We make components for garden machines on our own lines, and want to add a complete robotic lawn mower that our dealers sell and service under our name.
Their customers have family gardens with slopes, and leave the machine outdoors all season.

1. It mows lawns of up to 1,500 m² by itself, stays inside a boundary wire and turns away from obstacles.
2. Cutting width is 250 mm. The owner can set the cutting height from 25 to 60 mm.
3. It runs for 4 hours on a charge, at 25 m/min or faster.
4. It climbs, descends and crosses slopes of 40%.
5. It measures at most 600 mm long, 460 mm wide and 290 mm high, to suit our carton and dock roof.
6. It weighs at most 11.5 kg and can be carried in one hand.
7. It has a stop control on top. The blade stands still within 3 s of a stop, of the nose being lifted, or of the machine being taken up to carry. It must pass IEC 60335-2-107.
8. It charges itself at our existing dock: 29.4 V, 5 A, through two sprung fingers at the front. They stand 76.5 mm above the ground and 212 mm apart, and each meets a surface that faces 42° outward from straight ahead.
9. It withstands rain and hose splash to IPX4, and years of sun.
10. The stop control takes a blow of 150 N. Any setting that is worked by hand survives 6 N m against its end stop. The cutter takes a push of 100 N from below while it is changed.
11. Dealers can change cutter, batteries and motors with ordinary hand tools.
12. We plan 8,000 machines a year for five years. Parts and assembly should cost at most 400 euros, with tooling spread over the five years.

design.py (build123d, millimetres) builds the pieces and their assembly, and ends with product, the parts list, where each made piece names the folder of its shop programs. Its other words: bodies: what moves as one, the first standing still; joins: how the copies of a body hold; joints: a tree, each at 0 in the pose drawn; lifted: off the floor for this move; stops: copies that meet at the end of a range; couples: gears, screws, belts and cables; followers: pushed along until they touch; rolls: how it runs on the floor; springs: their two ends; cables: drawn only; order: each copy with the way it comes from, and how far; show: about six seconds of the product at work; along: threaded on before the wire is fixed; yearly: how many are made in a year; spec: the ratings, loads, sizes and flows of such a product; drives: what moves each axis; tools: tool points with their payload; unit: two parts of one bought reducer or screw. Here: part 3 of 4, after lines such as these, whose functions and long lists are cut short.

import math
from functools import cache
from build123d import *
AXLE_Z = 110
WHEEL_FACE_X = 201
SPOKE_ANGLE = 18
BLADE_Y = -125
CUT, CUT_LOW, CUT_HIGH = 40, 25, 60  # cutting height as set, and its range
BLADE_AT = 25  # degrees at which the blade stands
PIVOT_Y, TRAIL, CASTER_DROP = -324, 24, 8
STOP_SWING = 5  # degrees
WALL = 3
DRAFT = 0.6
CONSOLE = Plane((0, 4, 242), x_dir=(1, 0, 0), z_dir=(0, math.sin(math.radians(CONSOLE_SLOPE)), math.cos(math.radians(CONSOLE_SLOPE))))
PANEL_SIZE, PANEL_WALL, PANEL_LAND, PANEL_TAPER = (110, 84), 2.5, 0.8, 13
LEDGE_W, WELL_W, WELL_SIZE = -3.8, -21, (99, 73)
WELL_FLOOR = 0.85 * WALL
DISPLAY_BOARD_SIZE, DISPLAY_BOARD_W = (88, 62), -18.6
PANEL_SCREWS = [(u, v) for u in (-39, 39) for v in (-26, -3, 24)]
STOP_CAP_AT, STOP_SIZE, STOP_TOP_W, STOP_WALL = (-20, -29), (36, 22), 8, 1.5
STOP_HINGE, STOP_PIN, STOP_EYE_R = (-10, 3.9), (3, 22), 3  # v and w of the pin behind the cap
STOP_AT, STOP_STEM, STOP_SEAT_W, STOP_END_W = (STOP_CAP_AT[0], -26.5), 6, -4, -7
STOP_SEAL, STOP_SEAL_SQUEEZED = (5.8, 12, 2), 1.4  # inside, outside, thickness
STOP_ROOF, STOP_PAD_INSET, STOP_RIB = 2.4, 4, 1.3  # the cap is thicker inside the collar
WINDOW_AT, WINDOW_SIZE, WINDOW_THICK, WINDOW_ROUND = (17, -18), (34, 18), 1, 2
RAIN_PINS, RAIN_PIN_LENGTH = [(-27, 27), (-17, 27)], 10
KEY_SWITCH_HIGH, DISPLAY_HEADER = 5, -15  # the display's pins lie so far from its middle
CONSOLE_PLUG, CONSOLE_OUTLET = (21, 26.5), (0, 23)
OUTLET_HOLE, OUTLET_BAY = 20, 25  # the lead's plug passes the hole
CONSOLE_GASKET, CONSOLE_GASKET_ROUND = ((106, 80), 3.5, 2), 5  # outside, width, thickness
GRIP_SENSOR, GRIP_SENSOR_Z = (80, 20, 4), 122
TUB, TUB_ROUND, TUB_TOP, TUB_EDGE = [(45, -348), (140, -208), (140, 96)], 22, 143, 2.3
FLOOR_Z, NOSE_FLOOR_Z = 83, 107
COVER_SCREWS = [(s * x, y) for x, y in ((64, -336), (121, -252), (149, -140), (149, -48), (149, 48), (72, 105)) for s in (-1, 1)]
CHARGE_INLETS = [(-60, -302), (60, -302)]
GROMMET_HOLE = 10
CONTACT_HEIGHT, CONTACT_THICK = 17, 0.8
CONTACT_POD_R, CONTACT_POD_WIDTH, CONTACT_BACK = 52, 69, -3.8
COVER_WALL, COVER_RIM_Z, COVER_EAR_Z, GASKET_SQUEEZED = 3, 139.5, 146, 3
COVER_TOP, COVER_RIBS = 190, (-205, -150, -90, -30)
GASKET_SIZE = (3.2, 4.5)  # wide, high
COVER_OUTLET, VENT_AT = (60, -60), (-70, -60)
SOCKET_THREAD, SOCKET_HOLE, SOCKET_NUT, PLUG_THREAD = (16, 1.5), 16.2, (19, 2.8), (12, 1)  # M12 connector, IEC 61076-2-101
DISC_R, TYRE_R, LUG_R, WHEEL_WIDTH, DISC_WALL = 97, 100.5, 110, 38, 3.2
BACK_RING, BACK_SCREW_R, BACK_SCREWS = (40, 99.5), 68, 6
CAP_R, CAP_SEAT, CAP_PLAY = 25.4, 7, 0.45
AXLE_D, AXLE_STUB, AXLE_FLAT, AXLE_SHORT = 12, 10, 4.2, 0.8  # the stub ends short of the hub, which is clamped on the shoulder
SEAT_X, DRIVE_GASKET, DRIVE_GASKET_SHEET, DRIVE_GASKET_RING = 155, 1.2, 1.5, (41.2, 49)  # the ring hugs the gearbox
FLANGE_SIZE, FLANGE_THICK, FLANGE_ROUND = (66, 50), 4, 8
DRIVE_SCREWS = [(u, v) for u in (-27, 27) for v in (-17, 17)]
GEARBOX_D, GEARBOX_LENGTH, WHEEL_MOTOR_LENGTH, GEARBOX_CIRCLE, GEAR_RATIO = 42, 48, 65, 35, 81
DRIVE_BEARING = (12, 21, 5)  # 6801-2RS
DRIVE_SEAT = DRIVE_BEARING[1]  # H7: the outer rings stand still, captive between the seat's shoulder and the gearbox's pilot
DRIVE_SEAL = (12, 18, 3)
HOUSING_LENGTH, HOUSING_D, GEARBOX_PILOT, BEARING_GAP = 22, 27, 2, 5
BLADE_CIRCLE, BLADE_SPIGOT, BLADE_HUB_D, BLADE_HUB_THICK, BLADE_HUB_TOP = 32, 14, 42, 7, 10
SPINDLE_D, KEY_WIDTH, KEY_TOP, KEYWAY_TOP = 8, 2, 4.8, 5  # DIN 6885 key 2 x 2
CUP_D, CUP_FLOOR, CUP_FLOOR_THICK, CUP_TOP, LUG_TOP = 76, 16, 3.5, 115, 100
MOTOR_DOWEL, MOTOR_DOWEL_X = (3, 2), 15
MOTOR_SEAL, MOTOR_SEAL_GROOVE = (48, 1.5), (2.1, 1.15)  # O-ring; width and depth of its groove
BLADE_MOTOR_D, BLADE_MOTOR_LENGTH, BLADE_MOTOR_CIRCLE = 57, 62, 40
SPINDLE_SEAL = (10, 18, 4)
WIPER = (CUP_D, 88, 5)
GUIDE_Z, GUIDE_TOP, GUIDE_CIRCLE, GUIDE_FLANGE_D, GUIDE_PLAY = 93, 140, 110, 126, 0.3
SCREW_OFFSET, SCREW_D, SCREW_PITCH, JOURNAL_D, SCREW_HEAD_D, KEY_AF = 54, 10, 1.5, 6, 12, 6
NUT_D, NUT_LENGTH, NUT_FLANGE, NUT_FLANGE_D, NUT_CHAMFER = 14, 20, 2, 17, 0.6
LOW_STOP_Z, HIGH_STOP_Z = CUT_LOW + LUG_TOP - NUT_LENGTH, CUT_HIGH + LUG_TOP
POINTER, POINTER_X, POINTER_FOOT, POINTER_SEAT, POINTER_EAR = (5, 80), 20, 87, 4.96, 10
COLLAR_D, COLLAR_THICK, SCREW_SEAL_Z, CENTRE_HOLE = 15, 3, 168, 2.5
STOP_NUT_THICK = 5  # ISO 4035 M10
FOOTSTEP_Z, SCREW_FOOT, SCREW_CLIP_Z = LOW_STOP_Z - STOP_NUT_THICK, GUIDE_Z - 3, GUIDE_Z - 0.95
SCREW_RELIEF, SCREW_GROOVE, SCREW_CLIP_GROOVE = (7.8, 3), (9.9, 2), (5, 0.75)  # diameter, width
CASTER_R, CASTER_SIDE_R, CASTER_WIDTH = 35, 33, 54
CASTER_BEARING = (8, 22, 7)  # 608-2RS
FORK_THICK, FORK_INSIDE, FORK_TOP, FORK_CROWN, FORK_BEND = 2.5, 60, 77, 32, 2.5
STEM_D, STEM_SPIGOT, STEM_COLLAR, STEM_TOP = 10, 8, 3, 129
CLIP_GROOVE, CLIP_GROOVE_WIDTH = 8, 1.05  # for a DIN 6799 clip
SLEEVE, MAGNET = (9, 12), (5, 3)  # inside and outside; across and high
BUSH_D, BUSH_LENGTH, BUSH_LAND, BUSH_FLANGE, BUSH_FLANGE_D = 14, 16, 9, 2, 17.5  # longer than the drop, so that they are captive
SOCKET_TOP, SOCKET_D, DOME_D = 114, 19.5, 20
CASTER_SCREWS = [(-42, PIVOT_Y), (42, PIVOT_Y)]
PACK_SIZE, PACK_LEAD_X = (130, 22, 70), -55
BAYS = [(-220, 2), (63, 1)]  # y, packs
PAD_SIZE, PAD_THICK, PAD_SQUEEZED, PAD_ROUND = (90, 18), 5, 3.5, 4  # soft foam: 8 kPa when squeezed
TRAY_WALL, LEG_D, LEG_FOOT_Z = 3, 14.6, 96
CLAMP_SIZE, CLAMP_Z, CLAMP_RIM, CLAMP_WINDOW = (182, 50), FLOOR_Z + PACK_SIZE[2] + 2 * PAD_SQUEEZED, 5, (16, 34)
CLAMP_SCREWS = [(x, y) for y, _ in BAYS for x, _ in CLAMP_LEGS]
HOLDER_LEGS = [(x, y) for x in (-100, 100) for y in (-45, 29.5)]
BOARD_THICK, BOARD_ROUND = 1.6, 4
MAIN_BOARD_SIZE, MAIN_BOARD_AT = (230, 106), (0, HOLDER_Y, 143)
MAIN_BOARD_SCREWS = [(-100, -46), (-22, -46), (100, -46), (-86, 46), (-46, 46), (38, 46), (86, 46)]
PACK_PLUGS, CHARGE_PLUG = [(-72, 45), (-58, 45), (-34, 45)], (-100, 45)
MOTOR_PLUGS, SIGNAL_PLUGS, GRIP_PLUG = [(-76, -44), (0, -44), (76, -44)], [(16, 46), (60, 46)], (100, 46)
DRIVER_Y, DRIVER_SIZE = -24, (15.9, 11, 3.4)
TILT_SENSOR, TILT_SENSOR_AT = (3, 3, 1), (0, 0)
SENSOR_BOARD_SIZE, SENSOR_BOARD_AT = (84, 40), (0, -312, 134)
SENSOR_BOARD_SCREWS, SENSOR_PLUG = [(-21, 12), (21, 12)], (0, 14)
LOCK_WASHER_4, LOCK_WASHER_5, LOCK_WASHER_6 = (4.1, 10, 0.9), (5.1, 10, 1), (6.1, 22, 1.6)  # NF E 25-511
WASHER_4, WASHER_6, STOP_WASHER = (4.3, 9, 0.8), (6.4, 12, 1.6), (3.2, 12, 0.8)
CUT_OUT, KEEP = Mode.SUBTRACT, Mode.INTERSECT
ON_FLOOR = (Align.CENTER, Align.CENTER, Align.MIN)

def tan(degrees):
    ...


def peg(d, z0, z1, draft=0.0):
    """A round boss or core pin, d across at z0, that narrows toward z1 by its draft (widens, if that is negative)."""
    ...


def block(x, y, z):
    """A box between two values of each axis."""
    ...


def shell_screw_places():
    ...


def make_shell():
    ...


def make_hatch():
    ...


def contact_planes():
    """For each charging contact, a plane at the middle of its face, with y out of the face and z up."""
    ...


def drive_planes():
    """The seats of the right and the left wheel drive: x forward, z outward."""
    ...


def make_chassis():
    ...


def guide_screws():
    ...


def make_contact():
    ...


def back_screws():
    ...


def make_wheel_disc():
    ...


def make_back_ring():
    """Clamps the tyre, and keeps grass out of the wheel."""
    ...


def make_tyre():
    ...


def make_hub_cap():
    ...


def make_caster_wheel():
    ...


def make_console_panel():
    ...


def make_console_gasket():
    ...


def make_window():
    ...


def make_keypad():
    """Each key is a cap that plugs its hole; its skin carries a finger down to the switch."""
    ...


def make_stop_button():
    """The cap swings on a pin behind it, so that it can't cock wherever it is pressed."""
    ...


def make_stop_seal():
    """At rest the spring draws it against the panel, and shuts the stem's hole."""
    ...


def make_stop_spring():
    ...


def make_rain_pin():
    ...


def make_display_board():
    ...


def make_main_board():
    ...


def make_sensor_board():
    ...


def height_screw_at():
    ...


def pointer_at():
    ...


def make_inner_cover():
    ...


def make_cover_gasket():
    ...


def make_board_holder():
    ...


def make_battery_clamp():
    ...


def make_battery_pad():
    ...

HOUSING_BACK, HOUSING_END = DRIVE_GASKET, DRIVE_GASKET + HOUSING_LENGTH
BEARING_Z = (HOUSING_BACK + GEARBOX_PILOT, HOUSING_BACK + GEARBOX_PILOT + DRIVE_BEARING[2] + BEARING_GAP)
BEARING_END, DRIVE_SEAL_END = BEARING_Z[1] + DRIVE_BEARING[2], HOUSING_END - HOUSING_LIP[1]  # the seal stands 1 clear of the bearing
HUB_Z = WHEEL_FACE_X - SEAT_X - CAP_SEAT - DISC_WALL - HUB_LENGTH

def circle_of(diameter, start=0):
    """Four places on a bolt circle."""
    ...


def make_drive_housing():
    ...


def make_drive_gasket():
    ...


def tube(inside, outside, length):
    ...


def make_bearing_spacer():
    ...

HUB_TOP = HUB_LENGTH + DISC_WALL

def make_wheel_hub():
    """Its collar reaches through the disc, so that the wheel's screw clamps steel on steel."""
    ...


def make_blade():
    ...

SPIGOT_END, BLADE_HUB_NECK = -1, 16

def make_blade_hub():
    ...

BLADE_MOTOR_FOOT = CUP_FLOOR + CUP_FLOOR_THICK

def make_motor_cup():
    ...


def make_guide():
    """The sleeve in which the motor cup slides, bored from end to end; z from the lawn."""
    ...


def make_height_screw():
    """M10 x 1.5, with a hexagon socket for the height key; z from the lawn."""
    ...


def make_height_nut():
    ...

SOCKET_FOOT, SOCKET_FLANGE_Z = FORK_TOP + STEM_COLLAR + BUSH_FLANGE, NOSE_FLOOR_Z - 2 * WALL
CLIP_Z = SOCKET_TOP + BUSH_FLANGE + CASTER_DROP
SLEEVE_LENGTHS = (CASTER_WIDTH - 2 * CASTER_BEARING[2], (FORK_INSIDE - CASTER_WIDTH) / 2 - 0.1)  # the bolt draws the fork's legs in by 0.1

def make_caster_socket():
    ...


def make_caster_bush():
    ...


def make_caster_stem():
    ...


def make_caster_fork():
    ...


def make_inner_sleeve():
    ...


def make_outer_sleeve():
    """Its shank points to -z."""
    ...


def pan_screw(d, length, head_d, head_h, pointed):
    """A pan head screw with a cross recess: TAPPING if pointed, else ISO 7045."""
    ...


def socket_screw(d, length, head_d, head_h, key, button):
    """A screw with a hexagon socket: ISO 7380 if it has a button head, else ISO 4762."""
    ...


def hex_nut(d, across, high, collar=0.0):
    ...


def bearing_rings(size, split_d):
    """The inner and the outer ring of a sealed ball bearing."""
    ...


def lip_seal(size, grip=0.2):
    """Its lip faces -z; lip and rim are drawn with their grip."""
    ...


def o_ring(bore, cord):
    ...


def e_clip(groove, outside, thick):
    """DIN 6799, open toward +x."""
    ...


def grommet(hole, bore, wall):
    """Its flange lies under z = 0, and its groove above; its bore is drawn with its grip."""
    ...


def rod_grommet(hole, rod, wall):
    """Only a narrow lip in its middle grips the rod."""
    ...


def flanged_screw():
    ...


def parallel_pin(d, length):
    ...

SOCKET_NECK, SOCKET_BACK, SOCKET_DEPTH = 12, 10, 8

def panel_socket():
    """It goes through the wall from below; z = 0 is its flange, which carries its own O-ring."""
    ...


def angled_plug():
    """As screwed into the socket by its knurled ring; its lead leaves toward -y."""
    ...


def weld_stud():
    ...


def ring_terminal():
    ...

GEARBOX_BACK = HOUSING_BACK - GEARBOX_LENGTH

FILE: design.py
WHEEL_MOTOR_BACK, AXLE_END = GEARBOX_BACK - WHEEL_MOTOR_LENGTH, HUB_Z + HUB_TOP - AXLE_SHORT
AXLE_THREAD = 12


def gearbox_case():
    with BuildPart() as case:
        add([peg(GEARBOX_D, GEARBOX_BACK, HOUSING_BACK), peg(DRIVE_SEAT - 0.03, HOUSING_BACK, BEARING_Z[0] - 0.05)])
        add([peg(GEARBOX_D - 6, GEARBOX_BACK, HOUSING_BACK - 10), peg(14.2, GEARBOX_BACK, HOUSING_BACK + 1), peg(17, HOUSING_BACK + 1, BEARING_Z[0])], mode=CUT_OUT)
        with Locations(*circle_of(GEARBOX_CIRCLE)):
            add(peg(4, HOUSING_BACK, HOUSING_BACK - 8), mode=CUT_OUT)
    return case.part


def gearbox_output():
    """The last planet carrier with the wheel's axle."""
    with BuildPart() as output:
        add([peg(GEARBOX_D - 7, GEARBOX_BACK + 1, HOUSING_BACK - 10.1), peg(14, GEARBOX_BACK + 1, BEARING_Z[0]), peg(AXLE_D + 0.01, 0, BEARING_END)])  # k5 in the bearings
        add([peg(AXLE_D, 0, HUB_Z - 0.4), peg(AXLE_D, HUB_Z - 0.4, HUB_Z, 20), peg(AXLE_STUB, 0, AXLE_END)])
        chamfer(output.edges().sort_by(Axis.Z)[-1], 0.6)
        add([block((AXLE_FLAT, AXLE_D), (-AXLE_D, AXLE_D), (HUB_Z, AXLE_END)), peg(6, AXLE_END, AXLE_END - AXLE_THREAD), peg(8, GEARBOX_BACK, GEARBOX_BACK + 12)], mode=CUT_OUT)
    return output.part


def wheel_stator():
    with BuildPart() as stator:
        add(peg(GEARBOX_D, WHEEL_MOTOR_BACK, GEARBOX_BACK))
        chamfer(stator.edges().filter_by(GeomType.CIRCLE), 0.8)
        add([peg(22, WHEEL_MOTOR_BACK + 12, GEARBOX_BACK - 6), peg(5.1, WHEEL_MOTOR_BACK + 4, GEARBOX_BACK)], mode=CUT_OUT)
    return stator.part


def wheel_rotor():
    """With the first stage's sun wheel."""
    with BuildPart() as rotor:
        add([peg(21, WHEEL_MOTOR_BACK + 12.1, GEARBOX_BACK - 6.1), peg(5, WHEEL_MOTOR_BACK + 5, GEARBOX_BACK + 2), peg(7, GEARBOX_BACK + 1, GEARBOX_BACK + 11)])
    return rotor.part


BLADE_MOTOR_TOP, SPINDLE_END, KEY_Z = BLADE_MOTOR_FOOT + BLADE_MOTOR_LENGTH, SPIGOT_END + 0.5, (1, 9)


def blade_stator():
    with BuildPart() as stator:
        add([peg(BLADE_MOTOR_D, BLADE_MOTOR_FOOT, BLADE_MOTOR_TOP), peg(SPINDLE_SEAL[1] - 0.1, BLADE_MOTOR_FOOT - 2, BLADE_MOTOR_FOOT)])
        chamfer(stator.edges().sort_by(Axis.Z)[-1], 1.5)
        add([peg(29, BLADE_MOTOR_FOOT + 10, BLADE_MOTOR_TOP - 12), peg(SPINDLE_SEAL[0] + 0.1, BLADE_MOTOR_FOOT - 2, BLADE_MOTOR_TOP - 4)], mode=CUT_OUT)
        with Locations(*circle_of(BLADE_MOTOR_CIRCLE, 45)):
            add(peg(4, BLADE_MOTOR_FOOT, BLADE_MOTOR_FOOT + 9), mode=CUT_OUT)
        with Locations((MOTOR_DOWEL_X, 0)):
            add(peg(MOTOR_DOWEL[0] + 0.2, BLADE_MOTOR_FOOT, BLADE_MOTOR_FOOT + MOTOR_DOWEL[1] + 1), mode=CUT_OUT)
    return stator.part


def blade_key():
    return block((KEY_TOP - KEY_WIDTH, KEY_TOP), (-KEY_WIDTH / 2, KEY_WIDTH / 2), KEY_Z)


def blade_rotor():
    with BuildPart() as rotor:
        add([peg(28, BLADE_MOTOR_FOOT + 10.1, BLADE_MOTOR_TOP - 12.1), peg(SPINDLE_SEAL[0], BLADE_HUB_TOP, BLADE_MOTOR_TOP - 5), peg(SPINDLE_D - 0.02, SPINDLE_END, BLADE_HUB_TOP)])
        add([blade_key(), peg(4, SPINDLE_END, SPINDLE_END + 12)], mode=CUT_OUT)
    return rotor.part


def battery_pack():
    """Seven 18650 cells side by side in a sleeve, with their protection board and lead on top."""
    long, thick, high = PACK_SIZE
    with BuildPart() as pack:
        with BuildSketch() as cells:
            with GridLocations((long - thick) / 6, 0, 7, 1):
                Circle(thick / 2)
            Rectangle(long - thick, thick - 4)
        extrude(cells.sketch.face(), high)
    return pack.part


PLUG_SIZES = {"pack": (11.8, 8.5, 16), "charge": (7.9, 8.5, 16), "motor": (15.6, 7.4, 17), "signal": (17.9, 4.5, 8), "grip": (7.9, 4.5, 8)}


def plug(kind):
    """A keyed board header with its latched plug."""
    long, wide, high = PLUG_SIZES[kind]
    with BuildPart() as pair:
        Box(long, wide, high * 0.55, align=ON_FLOOR)
        Box(long - 1.2, wide - 1.2, high, align=ON_FLOOR)
        add(block((-1.5, 1.5), (0, wide / 2 + 0.8), (high * 0.35, high * 0.9)))
    return pair.part


def driver_chip():
    """PowerSO-20."""
    long, wide, high = DRIVER_SIZE
    with BuildPart() as chip:
        Box(long, wide, high, align=ON_FLOOR)
        with GridLocations(1.27, 0, 10, 1):
            Box(0.45, wide + 3.2, 0.3, align=ON_FLOOR)
    return chip.part


def spring_contact():
    """As pressed in by a rain pin."""
    with BuildPart() as contact:
        add([peg(1.8, 0, 5.5), peg(1, 0, -RAIN_PIN_LENGTH - DISPLAY_BOARD_W - BOARD_THICK)])
    return contact.part


def display_module():
    top = -PANEL_WALL - 0.3 - DISPLAY_BOARD_W - BOARD_THICK
    with BuildPart() as module:
        add([block((-WINDOW_SIZE[0] / 2, WINDOW_SIZE[0] / 2), (-WINDOW_SIZE[1] / 2, WINDOW_SIZE[1] / 2), (top - 4.5, top)), block((DISPLAY_HEADER - 1.25, DISPLAY_HEADER + 1.25), (-7.6, 7.6), (0, top - 4))])
    return module.part


SWITCH_HIGH, PLUNGER_TOP = 4.5, STOP_END_W - STOP_WASHER[2] - 2.4


def switch_body():
    with BuildPart() as body:
        Box(6.2, 6.2, SWITCH_HIGH, align=ON_FLOOR)
        add(peg(3.1, 0.6, SWITCH_HIGH), mode=CUT_OUT)
    return body.part


# ================================================================ places

def at(x=0.0, y=0.0, z=0.0):
    return Location((x, y, z))


UPSIDE_DOWN = Rotation(180, 0, 0)
ON_CONSOLE = Location(CONSOLE)
ON_DISPLAY_BOARD = ON_CONSOLE * at(z=DISPLAY_BOARD_W + BOARD_THICK)
ON_MAIN_BOARD = at(*MAIN_BOARD_AT) * at(z=BOARD_THICK)
ON_SENSOR_BOARD = at(*SENSOR_BOARD_AT) * at(z=BOARD_THICK)
SEATS = [Location(plane) for plane in drive_planes()]  # right, left
AXLES = [seat * Rotation(0, 0, turn) for seat, turn in zip(SEATS, (SPOKE_ANGLE, -SPOKE_ANGLE))]
WHEELS = [axle * at(z=WHEEL_FACE_X - SEAT_X) for axle in AXLES]
CONTACTS = [Location(plane) for plane in contact_planes()]
STUDS = [contact * Rotation(90, 0, 0) for contact in CONTACTS]  # z into the chassis
CUTTER = at(0, BLADE_Y, CUT)
SPINDLE = CUTTER * Rotation(0, 0, BLADE_AT)
PIVOT = at(0, PIVOT_Y)
CASTER_AXLE = at(0, PIVOT_Y + TRAIL, CASTER_R) * Rotation(0, 90, 0)
CASTER_BEARINGS = [CASTER_AXLE * at(z=z) for z in (-CASTER_WIDTH / 2, CASTER_WIDTH / 2 - CASTER_BEARING[2])]
TERMINAL_Z = WASHER_4[2] + 2 - CONTACT_BACK  # on the stud, over its washer and thin nut
FORK_SIDE = FORK_INSIDE / 2 + FORK_THICK
PACK_Z = FLOOR_Z + PAD_SQUEEZED
PACK_YS = [y + (k - (packs - 1) / 2) * PACK_SIZE[1] for y, packs in BAYS for k in range(packs)]
ON_TUB_WALL = at(0, TUB[-1][1] - TUB_EDGE - (TUB_TOP - GRIP_SENSOR_Z) * tan(DRAFT), GRIP_SENSOR_Z) * Rotation(90 - DRAFT, 0, 0)  # behind the hand hole

ON_SOCKET = at(*COVER_OUTLET, COVER_TOP - COVER_WALL)
ON_STOP_PIN = ON_CONSOLE * at(STOP_CAP_AT[0], *STOP_HINGE) * Rotation(0, 90, 0)

if __name__ == "__main__":
    screw_42x13, screw_42x16 = (pan_screw(4.2, length, 8, 3.49, True) for length in (13, 16))
    screw_29x9, screw_29x16 = (pan_screw(2.9, length, 5.5, 2.41, True) for length in (9.5, 16))
    drive_inner, drive_outer = bearing_rings(DRIVE_BEARING, 14.9)
    caster_inner, caster_outer = bearing_rings(CASTER_BEARING, 12.5)
    disc, tyre, back_ring, cap, hub = make_wheel_disc(), make_tyre(), make_back_ring(), make_hub_cap(), make_wheel_hub()
    housing, drive_gasket, spacer = make_drive_housing(), make_drive_gasket(), make_bearing_spacer()
    contact, bush, pad, rain_pin, outer_sleeve = make_contact(), make_caster_bush(), make_battery_pad(), make_rain_pin(), make_outer_sleeve()
    case, output, stator, rotor = gearbox_case(), gearbox_output(), wheel_stator(), wheel_rotor()
    gearbox_screw, wheel_screw, blade_screw = socket_screw(4, 10, 7, 4, 3, False), flanged_screw(), socket_screw(5, 8, 9.5, 2.75, 3, True)
    motor_screw, drive_seal, cable_grommet, pack = socket_screw(4, 12, 7.6, 2.2, 2.5, True), lip_seal(DRIVE_SEAL), grommet(GROMMET_HOLE, 2.8, WALL), battery_pack()
    lock_washer_4, lock_washer_5, lock_washer_6, washer_4, washer_6 = (tube(*size) for size in (LOCK_WASHER_4, LOCK_WASHER_5, LOCK_WASHER_6, WASHER_4, WASHER_6))
    rain_contact, stud, terminal, stud_nut, terminal_nut = spring_contact(), weld_stud(), ring_terminal(), hex_nut(4, 7, 2), hex_nut(4, 7, 3.2, 1.8)
    pack_plug, motor_plug, signal_plug, driver, clamp = plug("pack"), plug("motor"), plug("signal"), driver_chip(), make_battery_clamp()

    assembly = Compound(children=[
        at() * make_chassis(),  # Chassis-1
        at() * make_shell(),  # Shell-1
        at() * make_hatch(),  # Hatch-1
        *[at(x, y, z - 2.61) * UPSIDE_DOWN * screw_42x16 for x, y, z, _ in shell_screw_places()],  # Shell screw
        at() * make_inner_cover(),  # Inner cover-1
        at(z=TUB_TOP + (GASKET_SQUEEZED - GASKET_SIZE[1]) / 2) * make_cover_gasket(),  # Cover gasket-1
        *[at(x, y, COVER_EAR_Z + COVER_WALL) * screw_42x16 for x, y in COVER_SCREWS],  # Cover screw
        at(*VENT_AT, COVER_TOP) * peg(12, 0, 0.4),  # Vent membrane-1
        *[at(x, y, NOSE_FLOOR_Z) * UPSIDE_DOWN * cable_grommet for x, y in CHARGE_INLETS],  # Grommet
        ON_CONSOLE * at(*CONSOLE_OUTLET, WELL_W - WELL_FLOOR) * grommet(OUTLET_HOLE, 3.7, WELL_FLOOR),  # Console grommet-1
        at(*pointer_at(), COVER_TOP) * UPSIDE_DOWN * rod_grommet(GROMMET_HOLE, POINTER[0], COVER_WALL),  # Pointer seal-1
        ON_SOCKET * panel_socket(),  # Console socket-1
        ON_SOCKET * at(z=COVER_WALL) * hex_nut(SOCKET_THREAD[0], *SOCKET_NUT),  # Socket nut-1
        ON_SOCKET * angled_plug(),  # Console plug-1
        ON_TUB_WALL * Box(*GRIP_SENSOR, align=ON_FLOOR),  # Grip sensor-1

        *[place * contact for place in CONTACTS],  # Contact
        *[place * at(z=CONTACT_THICK) * stud for place in STUDS],  # Contact stud
        *[place * at(z=-CONTACT_BACK) * washer_4 for place in STUDS],  # Contact washer
        *[place * at(z=WASHER_4[2] - CONTACT_BACK) * stud_nut for place in STUDS],  # Contact nut
        *[place * at(z=TERMINAL_Z) * terminal for place in STUDS],  # Ring terminal
        *[place * at(z=TERMINAL_Z + 0.8) * terminal_nut for place in STUDS],  # Terminal nut

        ON_CONSOLE * make_console_panel(),  # Console panel-1
        ON_CONSOLE * at(z=(LEDGE_W - PANEL_WALL - CONSOLE_GASKET[2]) / 2) * make_console_gasket(),  # Console gasket-1
        ON_CONSOLE * at(*WINDOW_AT, -WINDOW_THICK) * make_window(),  # Window-1
        ON_CONSOLE * make_keypad(),  # Keypad-1
        *[ON_CONSOLE * at(u, v) * rain_pin for u, v in RAIN_PINS],  # Rain pin
        ON_CONSOLE * at(z=DISPLAY_BOARD_W) * make_display_board(),  # Display board-1
        *[ON_DISPLAY_BOARD * at(u, v) * rain_contact for u, v in RAIN_PINS],  # Rain contact
        ON_DISPLAY_BOARD * at(*WINDOW_AT) * display_module(),  # Display-1
        ON_DISPLAY_BOARD * at(*STOP_AT) * switch_body(),  # Stop switch-1
        ON_CONSOLE * at(*STOP_AT, PLUNGER_TOP) * peg(3, 0, -3.5),  # Stop switch plunger-1
        *[ON_CONSOLE * at(u, v, WELL_W - WELL_FLOOR) * UPSIDE_DOWN * screw_29x16 for u, v in PANEL_SCREWS],  # Console screw
        ON_CONSOLE * make_stop_button(),  # Stop button-1
        ON_STOP_PIN * at(z=-STOP_PIN[1] / 2) * parallel_pin(*STOP_PIN),  # Stop pin-1
        ON_CONSOLE * at(*STOP_AT, STOP_SEAT_W) * make_stop_spring(),  # Stop spring-1
        ON_CONSOLE * at(*STOP_AT, STOP_END_W + (STOP_SEAL_SQUEEZED - STOP_SEAL[2]) / 2) * make_stop_seal(),  # Stop seal-1
        ON_CONSOLE * at(*STOP_AT, STOP_END_W - STOP_WASHER[2]) * tube(*STOP_WASHER),  # Stop washer-1
        ON_CONSOLE * at(*STOP_AT, STOP_END_W - STOP_WASHER[2]) * UPSIDE_DOWN * screw_29x9,  # Stop screw-1

        *[at(0, y, z + (PAD_SQUEEZED - PAD_THICK) / 2) * pad for z in (FLOOR_Z, CLAMP_Z - PAD_SQUEEZED) for y in PACK_YS],  # Battery pad
        *[at(0, y, PACK_Z) * pack for y in PACK_YS],  # Battery pack
        *[at(0, y) * clamp for y, _ in BAYS],  # Battery clamp
        *[at(x, y, LEG_FOOT_Z + 2.64) * screw_42x13 for x, y in CLAMP_SCREWS],  # Clamp screw
        at() * make_board_holder(),  # Board holder-1
        *[at(x, y, LEG_FOOT_Z + 2.64) * screw_42x13 for x, y in HOLDER_LEGS],  # Holder screw
        at(*MAIN_BOARD_AT) * make_main_board(),  # Main board-1
        at(*SENSOR_BOARD_AT) * make_sensor_board(),  # Sensor board-1
        *[ON_MAIN_BOARD * at(x, y) * screw_29x9 for x, y in MAIN_BOARD_SCREWS],  # Board screw
        *[ON_SENSOR_BOARD * at(x, y) * screw_29x9 for x, y in SENSOR_BOARD_SCREWS],  # Board screw
        *[ON_MAIN_BOARD * at(x, y) * pack_plug for x, y in PACK_PLUGS],  # Pack plug
        ON_MAIN_BOARD * at(*CHARGE_PLUG) * plug("charge"),  # Charge plug-1
        *[ON_MAIN_BOARD * at(x, y) * motor_plug for x, y in MOTOR_PLUGS],  # Motor plug
        *[ON_MAIN_BOARD * at(x, y) * signal_plug for x, y in SIGNAL_PLUGS],  # Signal plug
        ON_MAIN_BOARD * at(*GRIP_PLUG) * plug("grip"),  # Grip plug-1
        *[ON_MAIN_BOARD * at(x, DRIVER_Y) * driver for x, _ in MOTOR_PLUGS[::2]],  # Motor driver
        ON_MAIN_BOARD * at(*TILT_SENSOR_AT) * Box(*TILT_SENSOR, align=ON_FLOOR),  # Tilt sensor-1
        ON_SENSOR_BOARD * at(*SENSOR_PLUG) * signal_plug,  # Signal plug-3
        ON_DISPLAY_BOARD * at(*CONSOLE_PLUG) * signal_plug,  # Signal plug-4

        *[seat * housing for seat in SEATS],  # Drive housing
        *[seat * at(z=(DRIVE_GASKET - DRIVE_GASKET_SHEET) / 2) * drive_gasket for seat in SEATS],  # Drive gasket
        *[seat * at(u, v, HOUSING_BACK + FLANGE_THICK) * screw_42x16 for seat in SEATS for u, v in DRIVE_SCREWS],  # Drive screw
        *[seat * case for seat in SEATS],  # Gearbox
        *[seat * stator for seat in SEATS],  # Wheel motor
        *[seat * rotor for seat in SEATS],  # Wheel rotor
        *[axle * output for axle in AXLES],  # Axle
        *[seat * at(u, v, HOUSING_BACK + FLANGE_THICK) * gearbox_screw for seat in SEATS for u, v in circle_of(GEARBOX_CIRCLE)],  # Gearbox screw
        *[seat * at(z=z) * drive_outer for seat in SEATS for z in BEARING_Z],  # Axle bearing outer
        *[seat * at(z=z) * drive_inner for seat in SEATS for z in BEARING_Z],  # Axle bearing inner
        *[seat * at(z=BEARING_Z[1] - BEARING_GAP) * spacer for seat in SEATS],  # Bearing spacer
        *[seat * at(z=DRIVE_SEAL_END) * UPSIDE_DOWN * drive_seal for seat in SEATS],  # Axle seal
        *[axle * at(z=HUB_Z) * hub for axle in AXLES],  # Wheel hub
        *[wheel * disc for wheel in WHEELS],  # Wheel disc
        *[wheel * tyre for wheel in WHEELS],  # Tyre
        *[wheel * back_ring for wheel in WHEELS],  # Back ring
        *[wheel * at(p.X, p.Y, -WHEEL_WIDTH) * UPSIDE_DOWN * screw_29x9 for wheel in WHEELS for p in back_screws()],  # Ring screw
        *[wheel * at(z=-CAP_SEAT) * lock_washer_6 for wheel in WHEELS],  # Wheel washer
        *[wheel * at(z=LOCK_WASHER_6[2] - CAP_SEAT) * wheel_screw for wheel in WHEELS],  # Wheel screw
        *[wheel * cap for wheel in WHEELS],  # Hub cap

        at(0, BLADE_Y, FLOOR_Z) * lip_seal(WIPER, grip=0.3),  # Wiper-1
        at(0, BLADE_Y) * make_guide(),  # Guide-1
        *[at(x, y, GUIDE_Z + WALL) * screw_42x13 for x, y in guide_screws()],  # Guide screw
        at(*height_screw_at()) * make_height_screw(),  # Height screw-1
        at(*height_screw_at(), SCREW_SEAL_Z) * o_ring(9.5, 1.5),  # Height screw seal-1
        at(*height_screw_at(), FOOTSTEP_Z) * hex_nut(SCREW_D, 16, STOP_NUT_THICK),  # Stop nut-1
        at(*height_screw_at(), SCREW_CLIP_Z) * e_clip(SCREW_CLIP_GROOVE[0], 11, 0.7),  # Screw clip-1
        CUTTER * make_motor_cup(),  # Motor cup-1
        CUTTER * at(0, -SCREW_OFFSET, LUG_TOP - NUT_LENGTH) * make_height_nut(),  # Height nut-1
        CUTTER * at(POINTER_X, -SCREW_OFFSET, POINTER_FOOT) * parallel_pin(*POINTER),  # Pointer-1
        CUTTER * at(z=BLADE_MOTOR_FOOT - MOTOR_SEAL_GROOVE[1] / 2) * o_ring(*MOTOR_SEAL),  # Motor seal-1
        CUTTER * blade_stator(),  # Blade motor-1
        SPINDLE * blade_rotor(),  # Blade rotor-1
        CUTTER * at(z=CUP_FLOOR - SPINDLE_SEAL[2]) * lip_seal(SPINDLE_SEAL),  # Spindle seal-1
        *[CUTTER * at(x, y, CUP_FLOOR) * UPSIDE_DOWN * lock_washer_4 for x, y in circle_of(BLADE_MOTOR_CIRCLE, 45)],  # Motor washer
        *[CUTTER * at(x, y, CUP_FLOOR - LOCK_WASHER_4[2]) * UPSIDE_DOWN * motor_screw for x, y in circle_of(BLADE_MOTOR_CIRCLE, 45)],  # Motor screw
        SPINDLE * blade_key(),  # Spindle key-1
        SPINDLE * make_blade_hub(),  # Blade hub-1
        SPINDLE * at(z=SPIGOT_END) * UPSIDE_DOWN * lock_washer_4,  # Spindle washer-1
        SPINDLE * at(z=SPIGOT_END - LOCK_WASHER_4[2]) * UPSIDE_DOWN * socket_screw(4, 10, 7.6, 2.2, 2.5, True),  # Spindle screw-1
        SPINDLE * make_blade(),  # Blade-1
        *[SPINDLE * at(x, y) * UPSIDE_DOWN * lock_washer_5 for x, y in circle_of(BLADE_CIRCLE)],  # Blade washer
        *[SPINDLE * at(x, y, -LOCK_WASHER_5[2]) * UPSIDE_DOWN * blade_screw for x, y in circle_of(BLADE_CIRCLE)],  # Blade screw

        PIVOT * make_caster_socket(),  # Caster socket-1
        *[at(x, y, SOCKET_FLANGE_Z) * UPSIDE_DOWN * screw_42x16 for x, y in CASTER_SCREWS],  # Caster screw
        PIVOT * at(z=SOCKET_FOOT - BUSH_FLANGE) * bush,  # Caster bush-1
        PIVOT * at(z=SOCKET_TOP + BUSH_FLANGE) * UPSIDE_DOWN * bush,  # Caster bush-2
        PIVOT * make_caster_stem(),  # Caster stem-1
        PIVOT * at(z=CLIP_Z) * e_clip(CLIP_GROOVE, 16, 1),  # Stem clip-1
        PIVOT * at(z=STEM_TOP - MAGNET[1]) * peg(MAGNET[0], 0, MAGNET[1]),  # Lift magnet-1
        PIVOT * make_caster_fork(),  # Caster fork-1
        CASTER_AXLE * make_caster_wheel(),  # Caster wheel-1
        *[place * caster_outer for place in CASTER_BEARINGS],  # Caster bearing outer
        *[place * caster_inner for place in CASTER_BEARINGS],  # Caster bearing inner
        CASTER_AXLE * at(z=-SLEEVE_LENGTHS[0] / 2) * make_inner_sleeve(),  # Inner sleeve-1
        *[CASTER_AXLE * side * at(z=CASTER_WIDTH / 2) * outer_sleeve for side in (UPSIDE_DOWN, at())],  # Outer sleeve
        *[CASTER_AXLE * at(z=z) * washer_6 for z in (-FORK_SIDE - WASHER_6[2], FORK_SIDE)],  # Caster washer
        CASTER_AXLE * at(z=-FORK_SIDE - WASHER_6[2]) * UPSIDE_DOWN * socket_screw(6, 80, 10, 6, 5, False),  # Caster bolt-1
        CASTER_AXLE * at(z=FORK_SIDE + WASHER_6[2]) * hex_nut(6, 10, 5.2, 1.8),  # Caster nut-1
    ])


# ================================================================ the product

def copies(name, *numbers):
    return [f"{name}-{n}" for n in numbers]


def all_of(name, count):
    return copies(name, *range(1, count + 1))


def made(folder, material, finish, **more):
    return {"folder": folder, "material": material, "finish": finish, **more}


def bought(name, finish=None, **more):
    return {"bought": name, **({"finish": finish} if finish else {}), **more}


def thread(male, d, pitch, x, y, z0, z1):
    return {"male": male, "d": d, "pitch": pitch, "from": [x, y, z0], "to": [x, y, z1]}


def point(place, x=0.0, y=0.0, z=0.0):
    return [round(v, 3) for v in (place * at(x, y, z)).position]


def way(place, sign=1):
    """The direction of a place's z."""
    return [round(sign * v, 4) for v in Plane(place).z_dir]


def put(names, direction=None, travel=None):
    return {"put": [names] if isinstance(names, str) else names, **({"from": direction, "travel": travel} if direction else {})}


UP, DOWN, RIGHT, LEFT, AHEAD, BACK = [0, 0, 1], [0, 0, -1], [-1, 0, 0], [1, 0, 0], [0, -1, 0], [0, 1, 0]
OUT_OF_CONSOLE, INTO_CONSOLE = way(ON_CONSOLE), way(ON_CONSOLE, -1)
SIDES = ((1, "right", RIGHT, LEFT), (2, "left", LEFT, RIGHT))  # number, name, outward, inward
GREY, DARK, BLACK, LIGHT = "#73716f plastic", "#383839 plastic", "#1d1d1e plastic", "#cfcfd1 plastic"
GEARMOTOR = "brushless planetary gearbox motor 42 mm, 24 V 25 W, 81:1, Hall sensors"
BLADE_MOTOR = "brushless motor 57 mm, 24 V 60 W, 2800 rpm, Hall sensors, sealed ball bearings"
AXLE_BEARING, ROLLER_BEARING = "sealed ball bearing 6801-2RS, 12 x 21 x 5", "sealed ball bearing 608-2RS, 8 x 22 x 7"
STOP_SWITCH, STOP_SWITCH_TRAVEL = "push switch 6 x 6, normally closed, opens at 0.5 of its 2.3 mm travel, 30 V 0.1 A", 2.3

MAIN_BOARD_PARTS = [*all_of("Motor driver", 2), *all_of("Pack plug", 3), "Charge plug-1", *all_of("Motor plug", 3), *all_of("Signal plug", 2), "Grip plug-1", "Tilt sensor-1"]


def drive_steps(n, name, outward, inward):
    bearing = lambda k: copies("Axle bearing outer", k) + copies("Axle bearing inner", k)
    four = range(4 * n - 3, 4 * n + 1)
    return [{"group": f"{name} housing", "steps": [put(f"Drive housing-{n}"), put(f"Axle seal-{n}", inward, 27)]},
            {"group": f"{name} drive", "steps": [  # a screw in the axle's end draws the bearings on by their inner rings, which spares balls and gearbox
                put([f"{part}-{n}" for part in ("Gearbox", "Wheel motor", "Wheel rotor", "Axle")]),
                put(bearing(2 * n - 1), outward, 40), put(f"Bearing spacer-{n}", outward, 35), put(bearing(2 * n), outward, 30), put(f"@{name} housing", outward, 42),
                put(copies("Gearbox screw", *four), outward, 14), put(f"Drive gasket-{n}", inward, 120)]},
            put(f"@{name} drive", outward, 125), put(copies("Drive screw", *four), outward, 20)]


def contact_steps(n):
    inward, outward = way(STUDS[n - 1]), way(STUDS[n - 1], -1)
    return [{"group": f"contact {n}", "steps": [put(f"Contact-{n}"), put(f"Contact stud-{n}", inward, 14)]},
            put(f"@contact {n}", outward, 20), *[put(f"{part}-{n}", inward, 12) for part in ("Contact washer", "Contact nut", "Ring terminal", "Terminal nut")]]


def ring_screws(n):
    return copies("Ring screw", *range((n - 1) * BACK_SCREWS + 1, n * BACK_SCREWS + 1))


def wheel_steps(n, name, outward, inward):
    return [{"group": f"{name} wheel", "steps": [put(f"Wheel disc-{n}"), put(f"Wheel hub-{n}", inward, 30), put(f"Tyre-{n}", inward, 42), put(f"Back ring-{n}", inward, 14),
                                                put(ring_screws(n), inward, 12)]},
            put(f"@{name} wheel", outward, 55), put(f"Wheel washer-{n}", outward, 12), put(f"Wheel screw-{n}", outward, 24), put(f"Hub cap-{n}", outward, 12)]


def lead(d, finish, *through):
    """A cable through (point, direction) on the frame, or (body, point, direction)."""
    return {"d": d, "finish": finish, "through": [list(p) if len(p) == 3 else ["frame", *p] for p in through]}


def on_plug(board_top, place, kind, across=0.0):
    return point(board_top, place[0] + across, place[1], PLUG_SIZES[kind][2])


def wheel_motor_lead(s, place):
    end = SEAT_X + WHEEL_MOTOR_BACK
    return lead(5, "black rubber", ([s * end, -8, AXLE_Z], [-s, 0, 0]), ([s * (end - 19), -28, AXLE_Z], AHEAD), ([s * 52, -64, 114], [s, -1, 0.2]),
                ([s * 73, -97, 152], UP), ([s * 75, -81, 178], BACK), (on_plug(ON_MAIN_BOARD, place, "motor"), DOWN))


def pack_leads(k, *through):
    """Plus and minus, from the top of a pack, through the clamp's window, to its plug. The thermistor's core runs with the minus lead."""
    way_out = [([PACK_LEAD_X, PACK_YS[k], PACK_Z + PACK_SIZE[2]], UP), *through, (on_plug(ON_MAIN_BOARD, PACK_PLUGS[k], "pack"), DOWN)]
    return [lead(2.4, finish, *[([x + side, y, z], direction) for (x, y, z), direction in way_out]) for side, finish in ((-2.2, "red rubber"), (2.2, "black rubber"))]


def charge_lead(n, s, finish, *nose):
    """From a contact, up through its grommet, and back along the right wall. The harness maker threads the grommet on; the terminal passes its hole."""
    (x, y), side = CHARGE_INLETS[n], 2 * s
    return lead(3, finish, (point(STUDS[n], 0, -9, TERMINAL_Z + 9), way(STUDS[n])), ([s * 72, -328, 84], [-s * 0.5, 1, 0.3]), ([x, y, NOSE_FLOOR_Z - 6], UP), ([x, y, NOSE_FLOOR_Z + 3], UP),
                *nose, ([side - 120, -200, 122], [-0.3, 1, 0]), ([side - 126, -90, 146], [0, 1, 0.2]), ([side - 122, -12, 166], [0.2, 1, 0.25]),
                ([side - 108, 13, 174], [0.7, 1, 0]), (on_plug(ON_MAIN_BOARD, CHARGE_PLUG, "charge", side), DOWN))


product = {
    "name": "Robotic lawn mower",
    "yearly": 8000,
    "pieces": {
        "Chassis": made("chassis", "ASA", DARK),
        "Shell": made("shell", "ASA", GREY),
        "Hatch": made("hatch", "ASA", "#5f5f5d plastic"),
        "Inner cover": made("inner_cover", "ABS", DARK),
        "Cover gasket": made("cover_gasket", "foam", "grey foam"),  # closed-cell EPDM sponge
        "Contact": made("contact", "stainless steel 304", "stainless steel"),
        "Console panel": made("console_panel", "ASA", DARK),
        "Console gasket": made("console_gasket", "foam", "black foam"),
        "Window": made("window", "PC", "clear"),
        "Keypad": made("keypad", "silicone", "grey rubber"),
        "Rain pin": made("rain_pin", "stainless steel 304", "stainless steel"),
        "Stop button": made("stop_button", "ASA", "#c62f3e plastic"),
        "Stop spring": made("stop_spring", "stainless steel 304", "stainless steel"),
        "Stop seal": made("stop_seal", "foam", "black foam"),
        "Display board": made("display_board", "FR4", "green plastic"),
        "Main board": made("main_board", "FR4", "green plastic"),
        "Sensor board": made("sensor_board", "FR4", "green plastic"),
        "Board holder": made("board_holder", "ABS", DARK),
        "Battery clamp": made("battery_clamp", "ABS", DARK),
        "Battery pad": made("battery_pad", "foam", "black foam"),
        "Drive housing": made("drive_housing", "aluminium A380", "aluminium"),
        "Drive gasket": made("drive_gasket", "rubber EPDM", "black rubber"),
        "Bearing spacer": made("bearing_spacer", "aluminium 6061-T6", "aluminium"),
        "Wheel hub": made("wheel_hub", "sintered stainless steel", "stainless steel"),
        "Wheel disc": made("wheel_disc", "ASA", LIGHT),
        "Tyre": made("tyre", "rubber EPDM", "black rubber"),
        "Back ring": made("back_ring", "ASA", LIGHT),
        "Hub cap": made("hub_cap", "ASA", LIGHT),
        "Guide": made("guide", "acetal (POM)", BLACK),
        "Height screw": made("height_screw", "stainless steel 303", "stainless steel", threads=[thread(True, SCREW_D, SCREW_PITCH, 0, 0, FOOTSTEP_Z, HIGH_STOP_Z - SCREW_RELIEF[1])]),
        "Height nut": made("height_nut", "brass C360", "brass", threads=[thread(False, SCREW_D, SCREW_PITCH, 0, 0, 0, NUT_LENGTH)]),
        "Motor cup": made("motor_cup", "PBT-GF30", BLACK),  # it doesn't swell in wet grass
        "Blade hub": made("blade_hub", "aluminium 6061-T6", "aluminium"),
        "Blade": made("blade", "stainless spring steel 301", "stainless steel"),
        "Caster socket": made("caster_socket", "PA6-GF30", BLACK),
        "Caster bush": made("caster_bush", "acetal (POM)", "white plastic"),
        "Caster stem": made("caster_stem", "stainless steel 304", "stainless steel"),
        "Caster fork": made("caster_fork", "stainless steel 304", "stainless steel"),
        "Caster wheel": made("caster_wheel", "PA6-GF30", "#2a2a2b plastic"),
        "Inner sleeve": made("inner_sleeve", "aluminium 6061-T6", "aluminium"),
        "Outer sleeve": made("outer_sleeve", "aluminium 6061-T6", "aluminium"),

        "Gearbox": bought(GEARMOTOR, "steel", material="steel", grams=230, threads=[thread(False, 4, 0.7, x, y, HOUSING_BACK, HOUSING_BACK - 8) for x, y in circle_of(GEARBOX_CIRCLE)]),
        "Axle": bought(GEARMOTOR, "steel", material="steel", grams=190, threads=[thread(False, 6, 1, 0, 0, AXLE_END, AXLE_END - AXLE_THREAD)]),
        "Wheel motor": bought(GEARMOTOR, "blackened steel", material="steel", grams=340),
        "Wheel rotor": bought(GEARMOTOR, "steel", material="steel", grams=110),
        "Blade motor": bought(BLADE_MOTOR, "blackened steel", material="steel", grams=560,
                              threads=[thread(False, 4, 0.7, x, y, BLADE_MOTOR_FOOT, BLADE_MOTOR_FOOT + 9) for x, y in circle_of(BLADE_MOTOR_CIRCLE, 45)]),
        "Blade rotor": bought(BLADE_MOTOR, "steel", material="steel", grams=200, threads=[thread(False, 4, 0.7, 0, 0, SPINDLE_END, SPINDLE_END + 12)]),
        "Battery pack": bought("lithium-ion battery pack 25.9 V 2.5 Ah, 7 x 18650, with protection board and thermistor", "blue plastic", grams=350),
        "Display": bought("LCD display module 128 x 32, I2C, 3.3 V", "#3a4a3c plastic", grams=8),
        "Stop switch": bought(STOP_SWITCH, BLACK, grams=0.4),
        "Stop switch plunger": bought(STOP_SWITCH, BLACK, grams=0.1),
        "Rain contact": bought("spring-loaded contact pin, through-hole, 1.8 x 7.7, 1.4 mm stroke, gold plated", "brass", material="brass", grams=0.1),
        "Motor driver": bought("three-phase motor driver chip L6234PD, 52 V 5 A, PowerSO-20", BLACK, grams=2),
        "Tilt sensor": bought("three-axis accelerometer chip LIS3DH, 3.3 V, LGA-16", BLACK, grams=0.02),
        "Grip sensor": bought("self-adhesive capacitive touch sensor 80 x 20 x 4 with lead, 3.3 V, open-collector output that opens when touched", BLACK, grams=9),
        "Console socket": bought("M12 panel socket, 8 poles, A-coded, IP67, rear mounting M16 x 1.5, with O-ring and lead", "steel", material="brass", grams=16,
                                 threads=[thread(True, *SOCKET_THREAD, 0, 0, 0, SOCKET_NECK), thread(False, *PLUG_THREAD, 0, 0, SOCKET_NECK, SOCKET_NECK - SOCKET_DEPTH)]),
        "Socket nut": bought("lock nut M16 x 1.5, 19 across flats, nickel-plated brass", "steel", material="brass", grams=2.5, threads=[thread(False, *SOCKET_THREAD, 0, 0, 0, SOCKET_NUT[1])]),
        "Console plug": bought("M12 angled plug, 8 poles, A-coded, IP67, moulded on its lead", BLACK, grams=14,
                               threads=[thread(True, *PLUG_THREAD, 0, 0, SOCKET_NECK, SOCKET_NECK - SOCKET_DEPTH + 1)]),
        # Each plug is drawn in one with its header: only the header is soldered, and the plug latches in it
        "Pack plug": bought("JST VH header and plug, 3 poles, 10 A", "white plastic", grams=2),
        "Charge plug": bought("JST VH header and plug, 2 poles, 10 A", "white plastic", grams=1.5),
        "Motor plug": bought("Micro-Fit 3.0 header and plug, 2 x 4 poles, 8.5 A", BLACK, grams=3),
        "Signal plug": bought("JST PH header and plug, 8 poles, 2 A", "white plastic", grams=1),
        "Grip plug": bought("JST PH header and plug, 3 poles, 2 A", "white plastic", grams=0.5),
        "Axle bearing outer": bought(AXLE_BEARING, "steel", material="steel", grams=4),
        "Axle bearing inner": bought(AXLE_BEARING, "steel", material="steel", grams=2),
        "Caster bearing outer": bought(ROLLER_BEARING, "steel", material="steel", grams=8.5),
        "Caster bearing inner": bought(ROLLER_BEARING, "steel", material="steel", grams=3.5),
        "Axle seal": bought("shaft seal 12 x 18 x 3 NBR", "black rubber", material="rubber NBR", grams=1),
        "Spindle seal": bought("shaft seal 10 x 18 x 4 NBR", "black rubber", material="rubber NBR", grams=1.5),
        "Wiper": bought("light-lip wiper seal 76 x 88 x 5 NBR", "black rubber", material="rubber NBR", grams=9),
        "Height screw seal": bought("ORING 9.5x1.5"),
        "Motor seal": bought("ORING 48x1.5"),
        "Grommet": bought("cable grommet for a 10 mm hole, EPDM", "black rubber", material="rubber EPDM", grams=0.5),
        "Console grommet": bought("cable grommet for a 20 mm hole and a 4 mm lead, EPDM", "black rubber", material="rubber EPDM", grams=2.3),
        "Pointer seal": bought("sealing grommet for a 10 mm hole and a 5 mm rod, EPDM", "black rubber", material="rubber EPDM", grams=0.5),
        "Pointer": bought("ISO2338 5x80", "stainless steel"),
        "Stop pin": bought("ISO2338 3x22", "stainless steel"),
        "Vent membrane": bought("self-adhesive PTFE vent membrane 12 mm", "white plastic", grams=0.1),
        "Contact stud": bought("weld stud ISO 13918 PT M4x12 A2", "stainless steel", material="stainless steel 304", grams=1.3, threads=[thread(True, 4, 0.7, 0, 0, 1, 12)]),
        "Ring terminal": bought("crimp ring terminal M4, 1.5 mm2", "brass", material="brass", grams=1),
        "Contact washer": bought("ISO7089 M4", "stainless steel"),
        "Contact nut": bought("ISO4035 M4", "stainless steel"),
        "Terminal nut": bought("ISO10511 M4", "stainless steel"),
        "Lift magnet": bought("MAGNET 5x3"),  # north pole up, toward the Hall switch's underside: +17 mT there, and +2.6 mT when the caster has dropped
        "Stop nut": bought("ISO4035 M10", "stainless steel"),
        "Screw clip": bought("DIN6799 5", "stainless steel"),
        "Stem clip": bought("DIN6799 8", "stainless steel"),
        "Spindle key": bought("parallel key DIN 6885 B 2 x 2 x 8", "steel", material="steel", grams=0.3),
        "Stop washer": bought("fender washer 3.2 x 12 x 0.8, A2", "stainless steel", material="stainless steel 304", grams=0.7),
        **{f"{use} washer": bought(f"ribbed lock washer NF E 25-511 {size}, A2", "stainless steel", material="stainless steel 304", grams=grams)
           for use, size, grams in (("Motor", "M 4", 0.5), ("Spindle", "M 4", 0.5), ("Blade", "Z 5", 0.5), ("Wheel", "LL 6", 4.4))},
        "Caster washer": bought("ISO7089 M6", "stainless steel"),
        "Caster nut": bought("ISO7040 M6", "stainless steel"),
        # The TAPPING screws have a thread for plastics; those of gearbox, wheel and spindle carry a locking patch, DIN 267-28
        **{f"{use} screw": bought(size, "stainless steel") for use, size in (
            ("Shell", "TAPPING 4.2x16"), ("Cover", "TAPPING 4.2x16"), ("Drive", "TAPPING 4.2x16"), ("Caster", "TAPPING 4.2x16"), ("Guide", "TAPPING 4.2x13"), ("Holder", "TAPPING 4.2x13"),
            ("Clamp", "TAPPING 4.2x13"), ("Board", "TAPPING 2.9x9.5"), ("Stop", "TAPPING 2.9x9.5"), ("Ring", "TAPPING 2.9x9.5"), ("Console", "TAPPING 2.9x16"), ("Gearbox", "ISO4762 M4x10"),
            ("Motor", "ISO7380 M4x12"), ("Spindle", "ISO7380 M4x10"), ("Blade", "ISO7380 M5x8"))},
        "Wheel screw": bought("flanged button head screw ISO 7380-2 M6x10, A2", "stainless steel", material="stainless steel 304", grams=4.2, threads=[thread(True, 6, 1, 0, 0, 0, -10)]),
        "Caster bolt": bought("ISO4762 M6x80", "stainless steel"),
    },

    "bodies": {
        "frame": ["Chassis-1"],
        **{f"{name} wheel": [f"{part}-{n}" for part in ("Axle", "Bearing spacer", "Wheel hub", "Wheel disc", "Tyre", "Back ring", "Wheel washer", "Wheel screw", "Hub cap")]
           + ring_screws(n) + copies("Axle bearing inner", 2 * n - 1, 2 * n) for n, name, *_ in SIDES},
        **{f"{name} rotor": [f"Wheel rotor-{n}"] for n, name, *_ in SIDES},
        "height screw": ["Height screw-1", "Height screw seal-1", "Stop nut-1", "Screw clip-1"],
        "cutting unit": ["Motor cup-1", "Height nut-1", "Blade motor-1", "Motor seal-1", "Spindle seal-1", "Pointer-1", *all_of("Motor washer", 4), *all_of("Motor screw", 4)],
        "blade": ["Blade rotor-1", "Spindle key-1", "Blade hub-1", "Spindle washer-1", "Spindle screw-1", "Blade-1", *all_of("Blade washer", 4), *all_of("Blade screw", 4)],
        "caster": ["Caster stem-1", "Stem clip-1", "Lift magnet-1", "Caster fork-1", "Inner sleeve-1", "Caster bolt-1", "Caster nut-1",
                   *all_of("Caster washer", 2), *all_of("Outer sleeve", 2), *all_of("Caster bearing inner", 2)],
        "caster wheel": ["Caster wheel-1", *all_of("Caster bearing outer", 2)],
        "stop button": ["Stop button-1", "Stop seal-1", "Stop washer-1", "Stop screw-1"],
        "stop switch": ["Stop switch plunger-1"],
    },
    "joins": [
        ["Hatch-1", "Shell-1", "snap"], ["Window-1", "Console panel-1", "glue"], ["Vent membrane-1", "Inner cover-1", "glue"],
        *[[pin, "Console panel-1", "press"] for pin in all_of("Rain pin", 2)],  # knurled, and set with sealant
        *[[grommet, "Chassis-1", "snap"] for grommet in all_of("Grommet", 2)], ["Console grommet-1", "Shell-1", "snap"], ["Pointer seal-1", "Inner cover-1", "snap"],
        ["Stop pin-1", "Console panel-1", "press"], ["Grip sensor-1", "Chassis-1", "glue"],
        *[[part, "Main board-1", "solder"] for part in MAIN_BOARD_PARTS],
        *[[f"Battery pad-{n}", seat, "glue"] for n, seat in enumerate(("Chassis-1", "Chassis-1", "Chassis-1", "Battery clamp-1", "Battery clamp-1", "Battery clamp-2"), 1)],
        ["Signal plug-3", "Sensor board-1", "solder"],
        *[[part, "Display board-1", "solder"] for part in ("Signal plug-4", "Display-1", "Stop switch-1", *all_of("Rain contact", 2))],
        *[[f"{a}-{n}", f"{b}-{n}", how] for n in (1, 2) for a, b, how in (
            ("Contact stud", "Contact", "weld"), ("Axle seal", "Drive housing", "press"), ("Tyre", "Wheel disc", "press"),
            ("Wheel hub", "Wheel disc", "press"), ("Hub cap", "Wheel disc", "snap"))],
        *[[f"Axle bearing inner-{k}", f"Axle-{(k + 1) // 2}", "press"] for k in range(1, 5)],
        ["Wiper-1", "Chassis-1", "press"], ["Height nut-1", "Motor cup-1", "press"], ["Spindle seal-1", "Motor cup-1", "press"], ["Pointer-1", "Motor cup-1", "press"],
        ["Screw clip-1", "Height screw-1", "snap"], ["Stop nut-1", "Height screw-1", "glue"],  # high-strength threadlocker
        *[[bush, "Caster socket-1", "press"] for bush in all_of("Caster bush", 2)],
        *[[ring, "Caster wheel-1", "press"] for ring in all_of("Caster bearing outer", 2)],
        ["Caster stem-1", "Caster fork-1", "weld"], ["Lift magnet-1", "Caster stem-1", "glue"], ["Stem clip-1", "Caster stem-1", "snap"],
    ],
    "joints": [
        *[{"name": f"{name} wheel", "type": "hinge", "on": "frame", "moves": f"{name} wheel", "at": point(AXLES[n - 1], z=BEARING_Z[1]), "axis": LEFT} for n, name, *_ in SIDES],
        *[{"name": f"{name} rotor", "type": "hinge", "on": "frame", "moves": f"{name} rotor", "at": point(SEATS[n - 1], z=GEARBOX_BACK - 3), "axis": LEFT} for n, name, *_ in SIDES],
        {"name": "height screw", "type": "hinge", "on": "frame", "moves": "height screw", "at": [*height_screw_at(), FOOTSTEP_Z], "axis": DOWN,
         "range": [(CUT_LOW - CUT) / SCREW_PITCH * 360, (CUT_HIGH - CUT) / SCREW_PITCH * 360]},
        {"name": "cutting height", "type": "slide", "on": "frame", "moves": "cutting unit", "at": [0, BLADE_Y, GUIDE_Z + 15], "axis": UP, "range": [CUT_LOW - CUT, CUT_HIGH - CUT]},
        {"name": "blade", "type": "hinge", "on": "cutting unit", "moves": "blade", "at": point(CUTTER, z=BLADE_MOTOR_FOOT), "axis": UP},
        {"name": "caster", "type": "turn-slide", "on": "frame", "moves": "caster", "at": point(PIVOT, z=SOCKET_FLANGE_Z), "axis": UP, "range": [-CASTER_DROP, 0], "lifted": True},
        {"name": "caster wheel", "type": "hinge", "on": "caster", "moves": "caster wheel", "at": point(CASTER_AXLE), "axis": LEFT},
        {"name": "stop button", "type": "hinge", "on": "frame", "moves": "stop button", "at": point(ON_STOP_PIN), "axis": LEFT, "range": [0, STOP_SWING]},
        {"name": "stop switch", "type": "slide", "on": "frame", "moves": "stop switch", "at": point(ON_CONSOLE, *STOP_AT, PLUNGER_TOP - 3), "axis": INTO_CONSOLE, "range": [0, STOP_SWITCH_TRAVEL]},
    ],
    "stops": [
        {"joint": "cutting height", "at": CUT_LOW - CUT, "between": ["Height nut-1", "Stop nut-1"]},
        {"joint": "cutting height", "at": CUT_HIGH - CUT, "between": ["Height nut-1", "Height screw-1"]},
        {"joint": "caster.slide", "at": -CASTER_DROP, "between": ["Stem clip-1", "Caster bush-2"]},
        {"joint": "caster.slide", "at": 0, "between": ["Caster stem-1", "Caster bush-1"]},
        {"joint": "stop button", "at": 0, "between": ["Stop seal-1", "Console panel-1"]},
        {"joint": "stop button", "at": STOP_SWING, "between": ["Stop button-1", "Console panel-1"]},
    ],
    "couples": [
        *[{"follows": f"{name} rotor", "drive": f"{name} wheel", "ratio": GEAR_RATIO, "between": [f"Wheel rotor-{n}", f"Axle-{n}"], "unit": True} for n, name, *_ in SIDES],
        {"follows": "cutting height", "drive": "height screw", "ratio": SCREW_PITCH / 360, "between": ["Height nut-1", "Height screw-1"]},
    ],
    "followers": [{"joint": "stop switch", "between": ["Stop switch plunger-1", "Stop screw-1"], "toward": -1}],
    "drives": [
        *[{"joint": f"{name} wheel", "by": [f"Wheel motor-{n}", f"Wheel rotor-{n}"], "rated": 3.6, "peak": 7, "speed": 260} for n, name, *_ in SIDES],
        {"joint": "blade", "by": ["Blade motor-1", "Blade rotor-1"], "rated": 0.2, "peak": 0.4, "speed": 2800 * 6},
    ],
    "tools": [{"on": "Blade-1", "at": point(CUTTER), "payload_kg": 0}],
    "rolls": {"along": AHEAD, "wheels": [["right wheel", "Tyre-1"], ["left wheel", "Tyre-2"], ["caster wheel", "Caster wheel-1"]]},
    "springs": [{"copy": "Stop spring-1", "from": ["frame", point(ON_CONSOLE, *STOP_AT, STOP_SEAT_W)], "to": ["stop button", point(ON_CONSOLE, *STOP_AT, STOP_TOP_W - STOP_ROOF)]}],
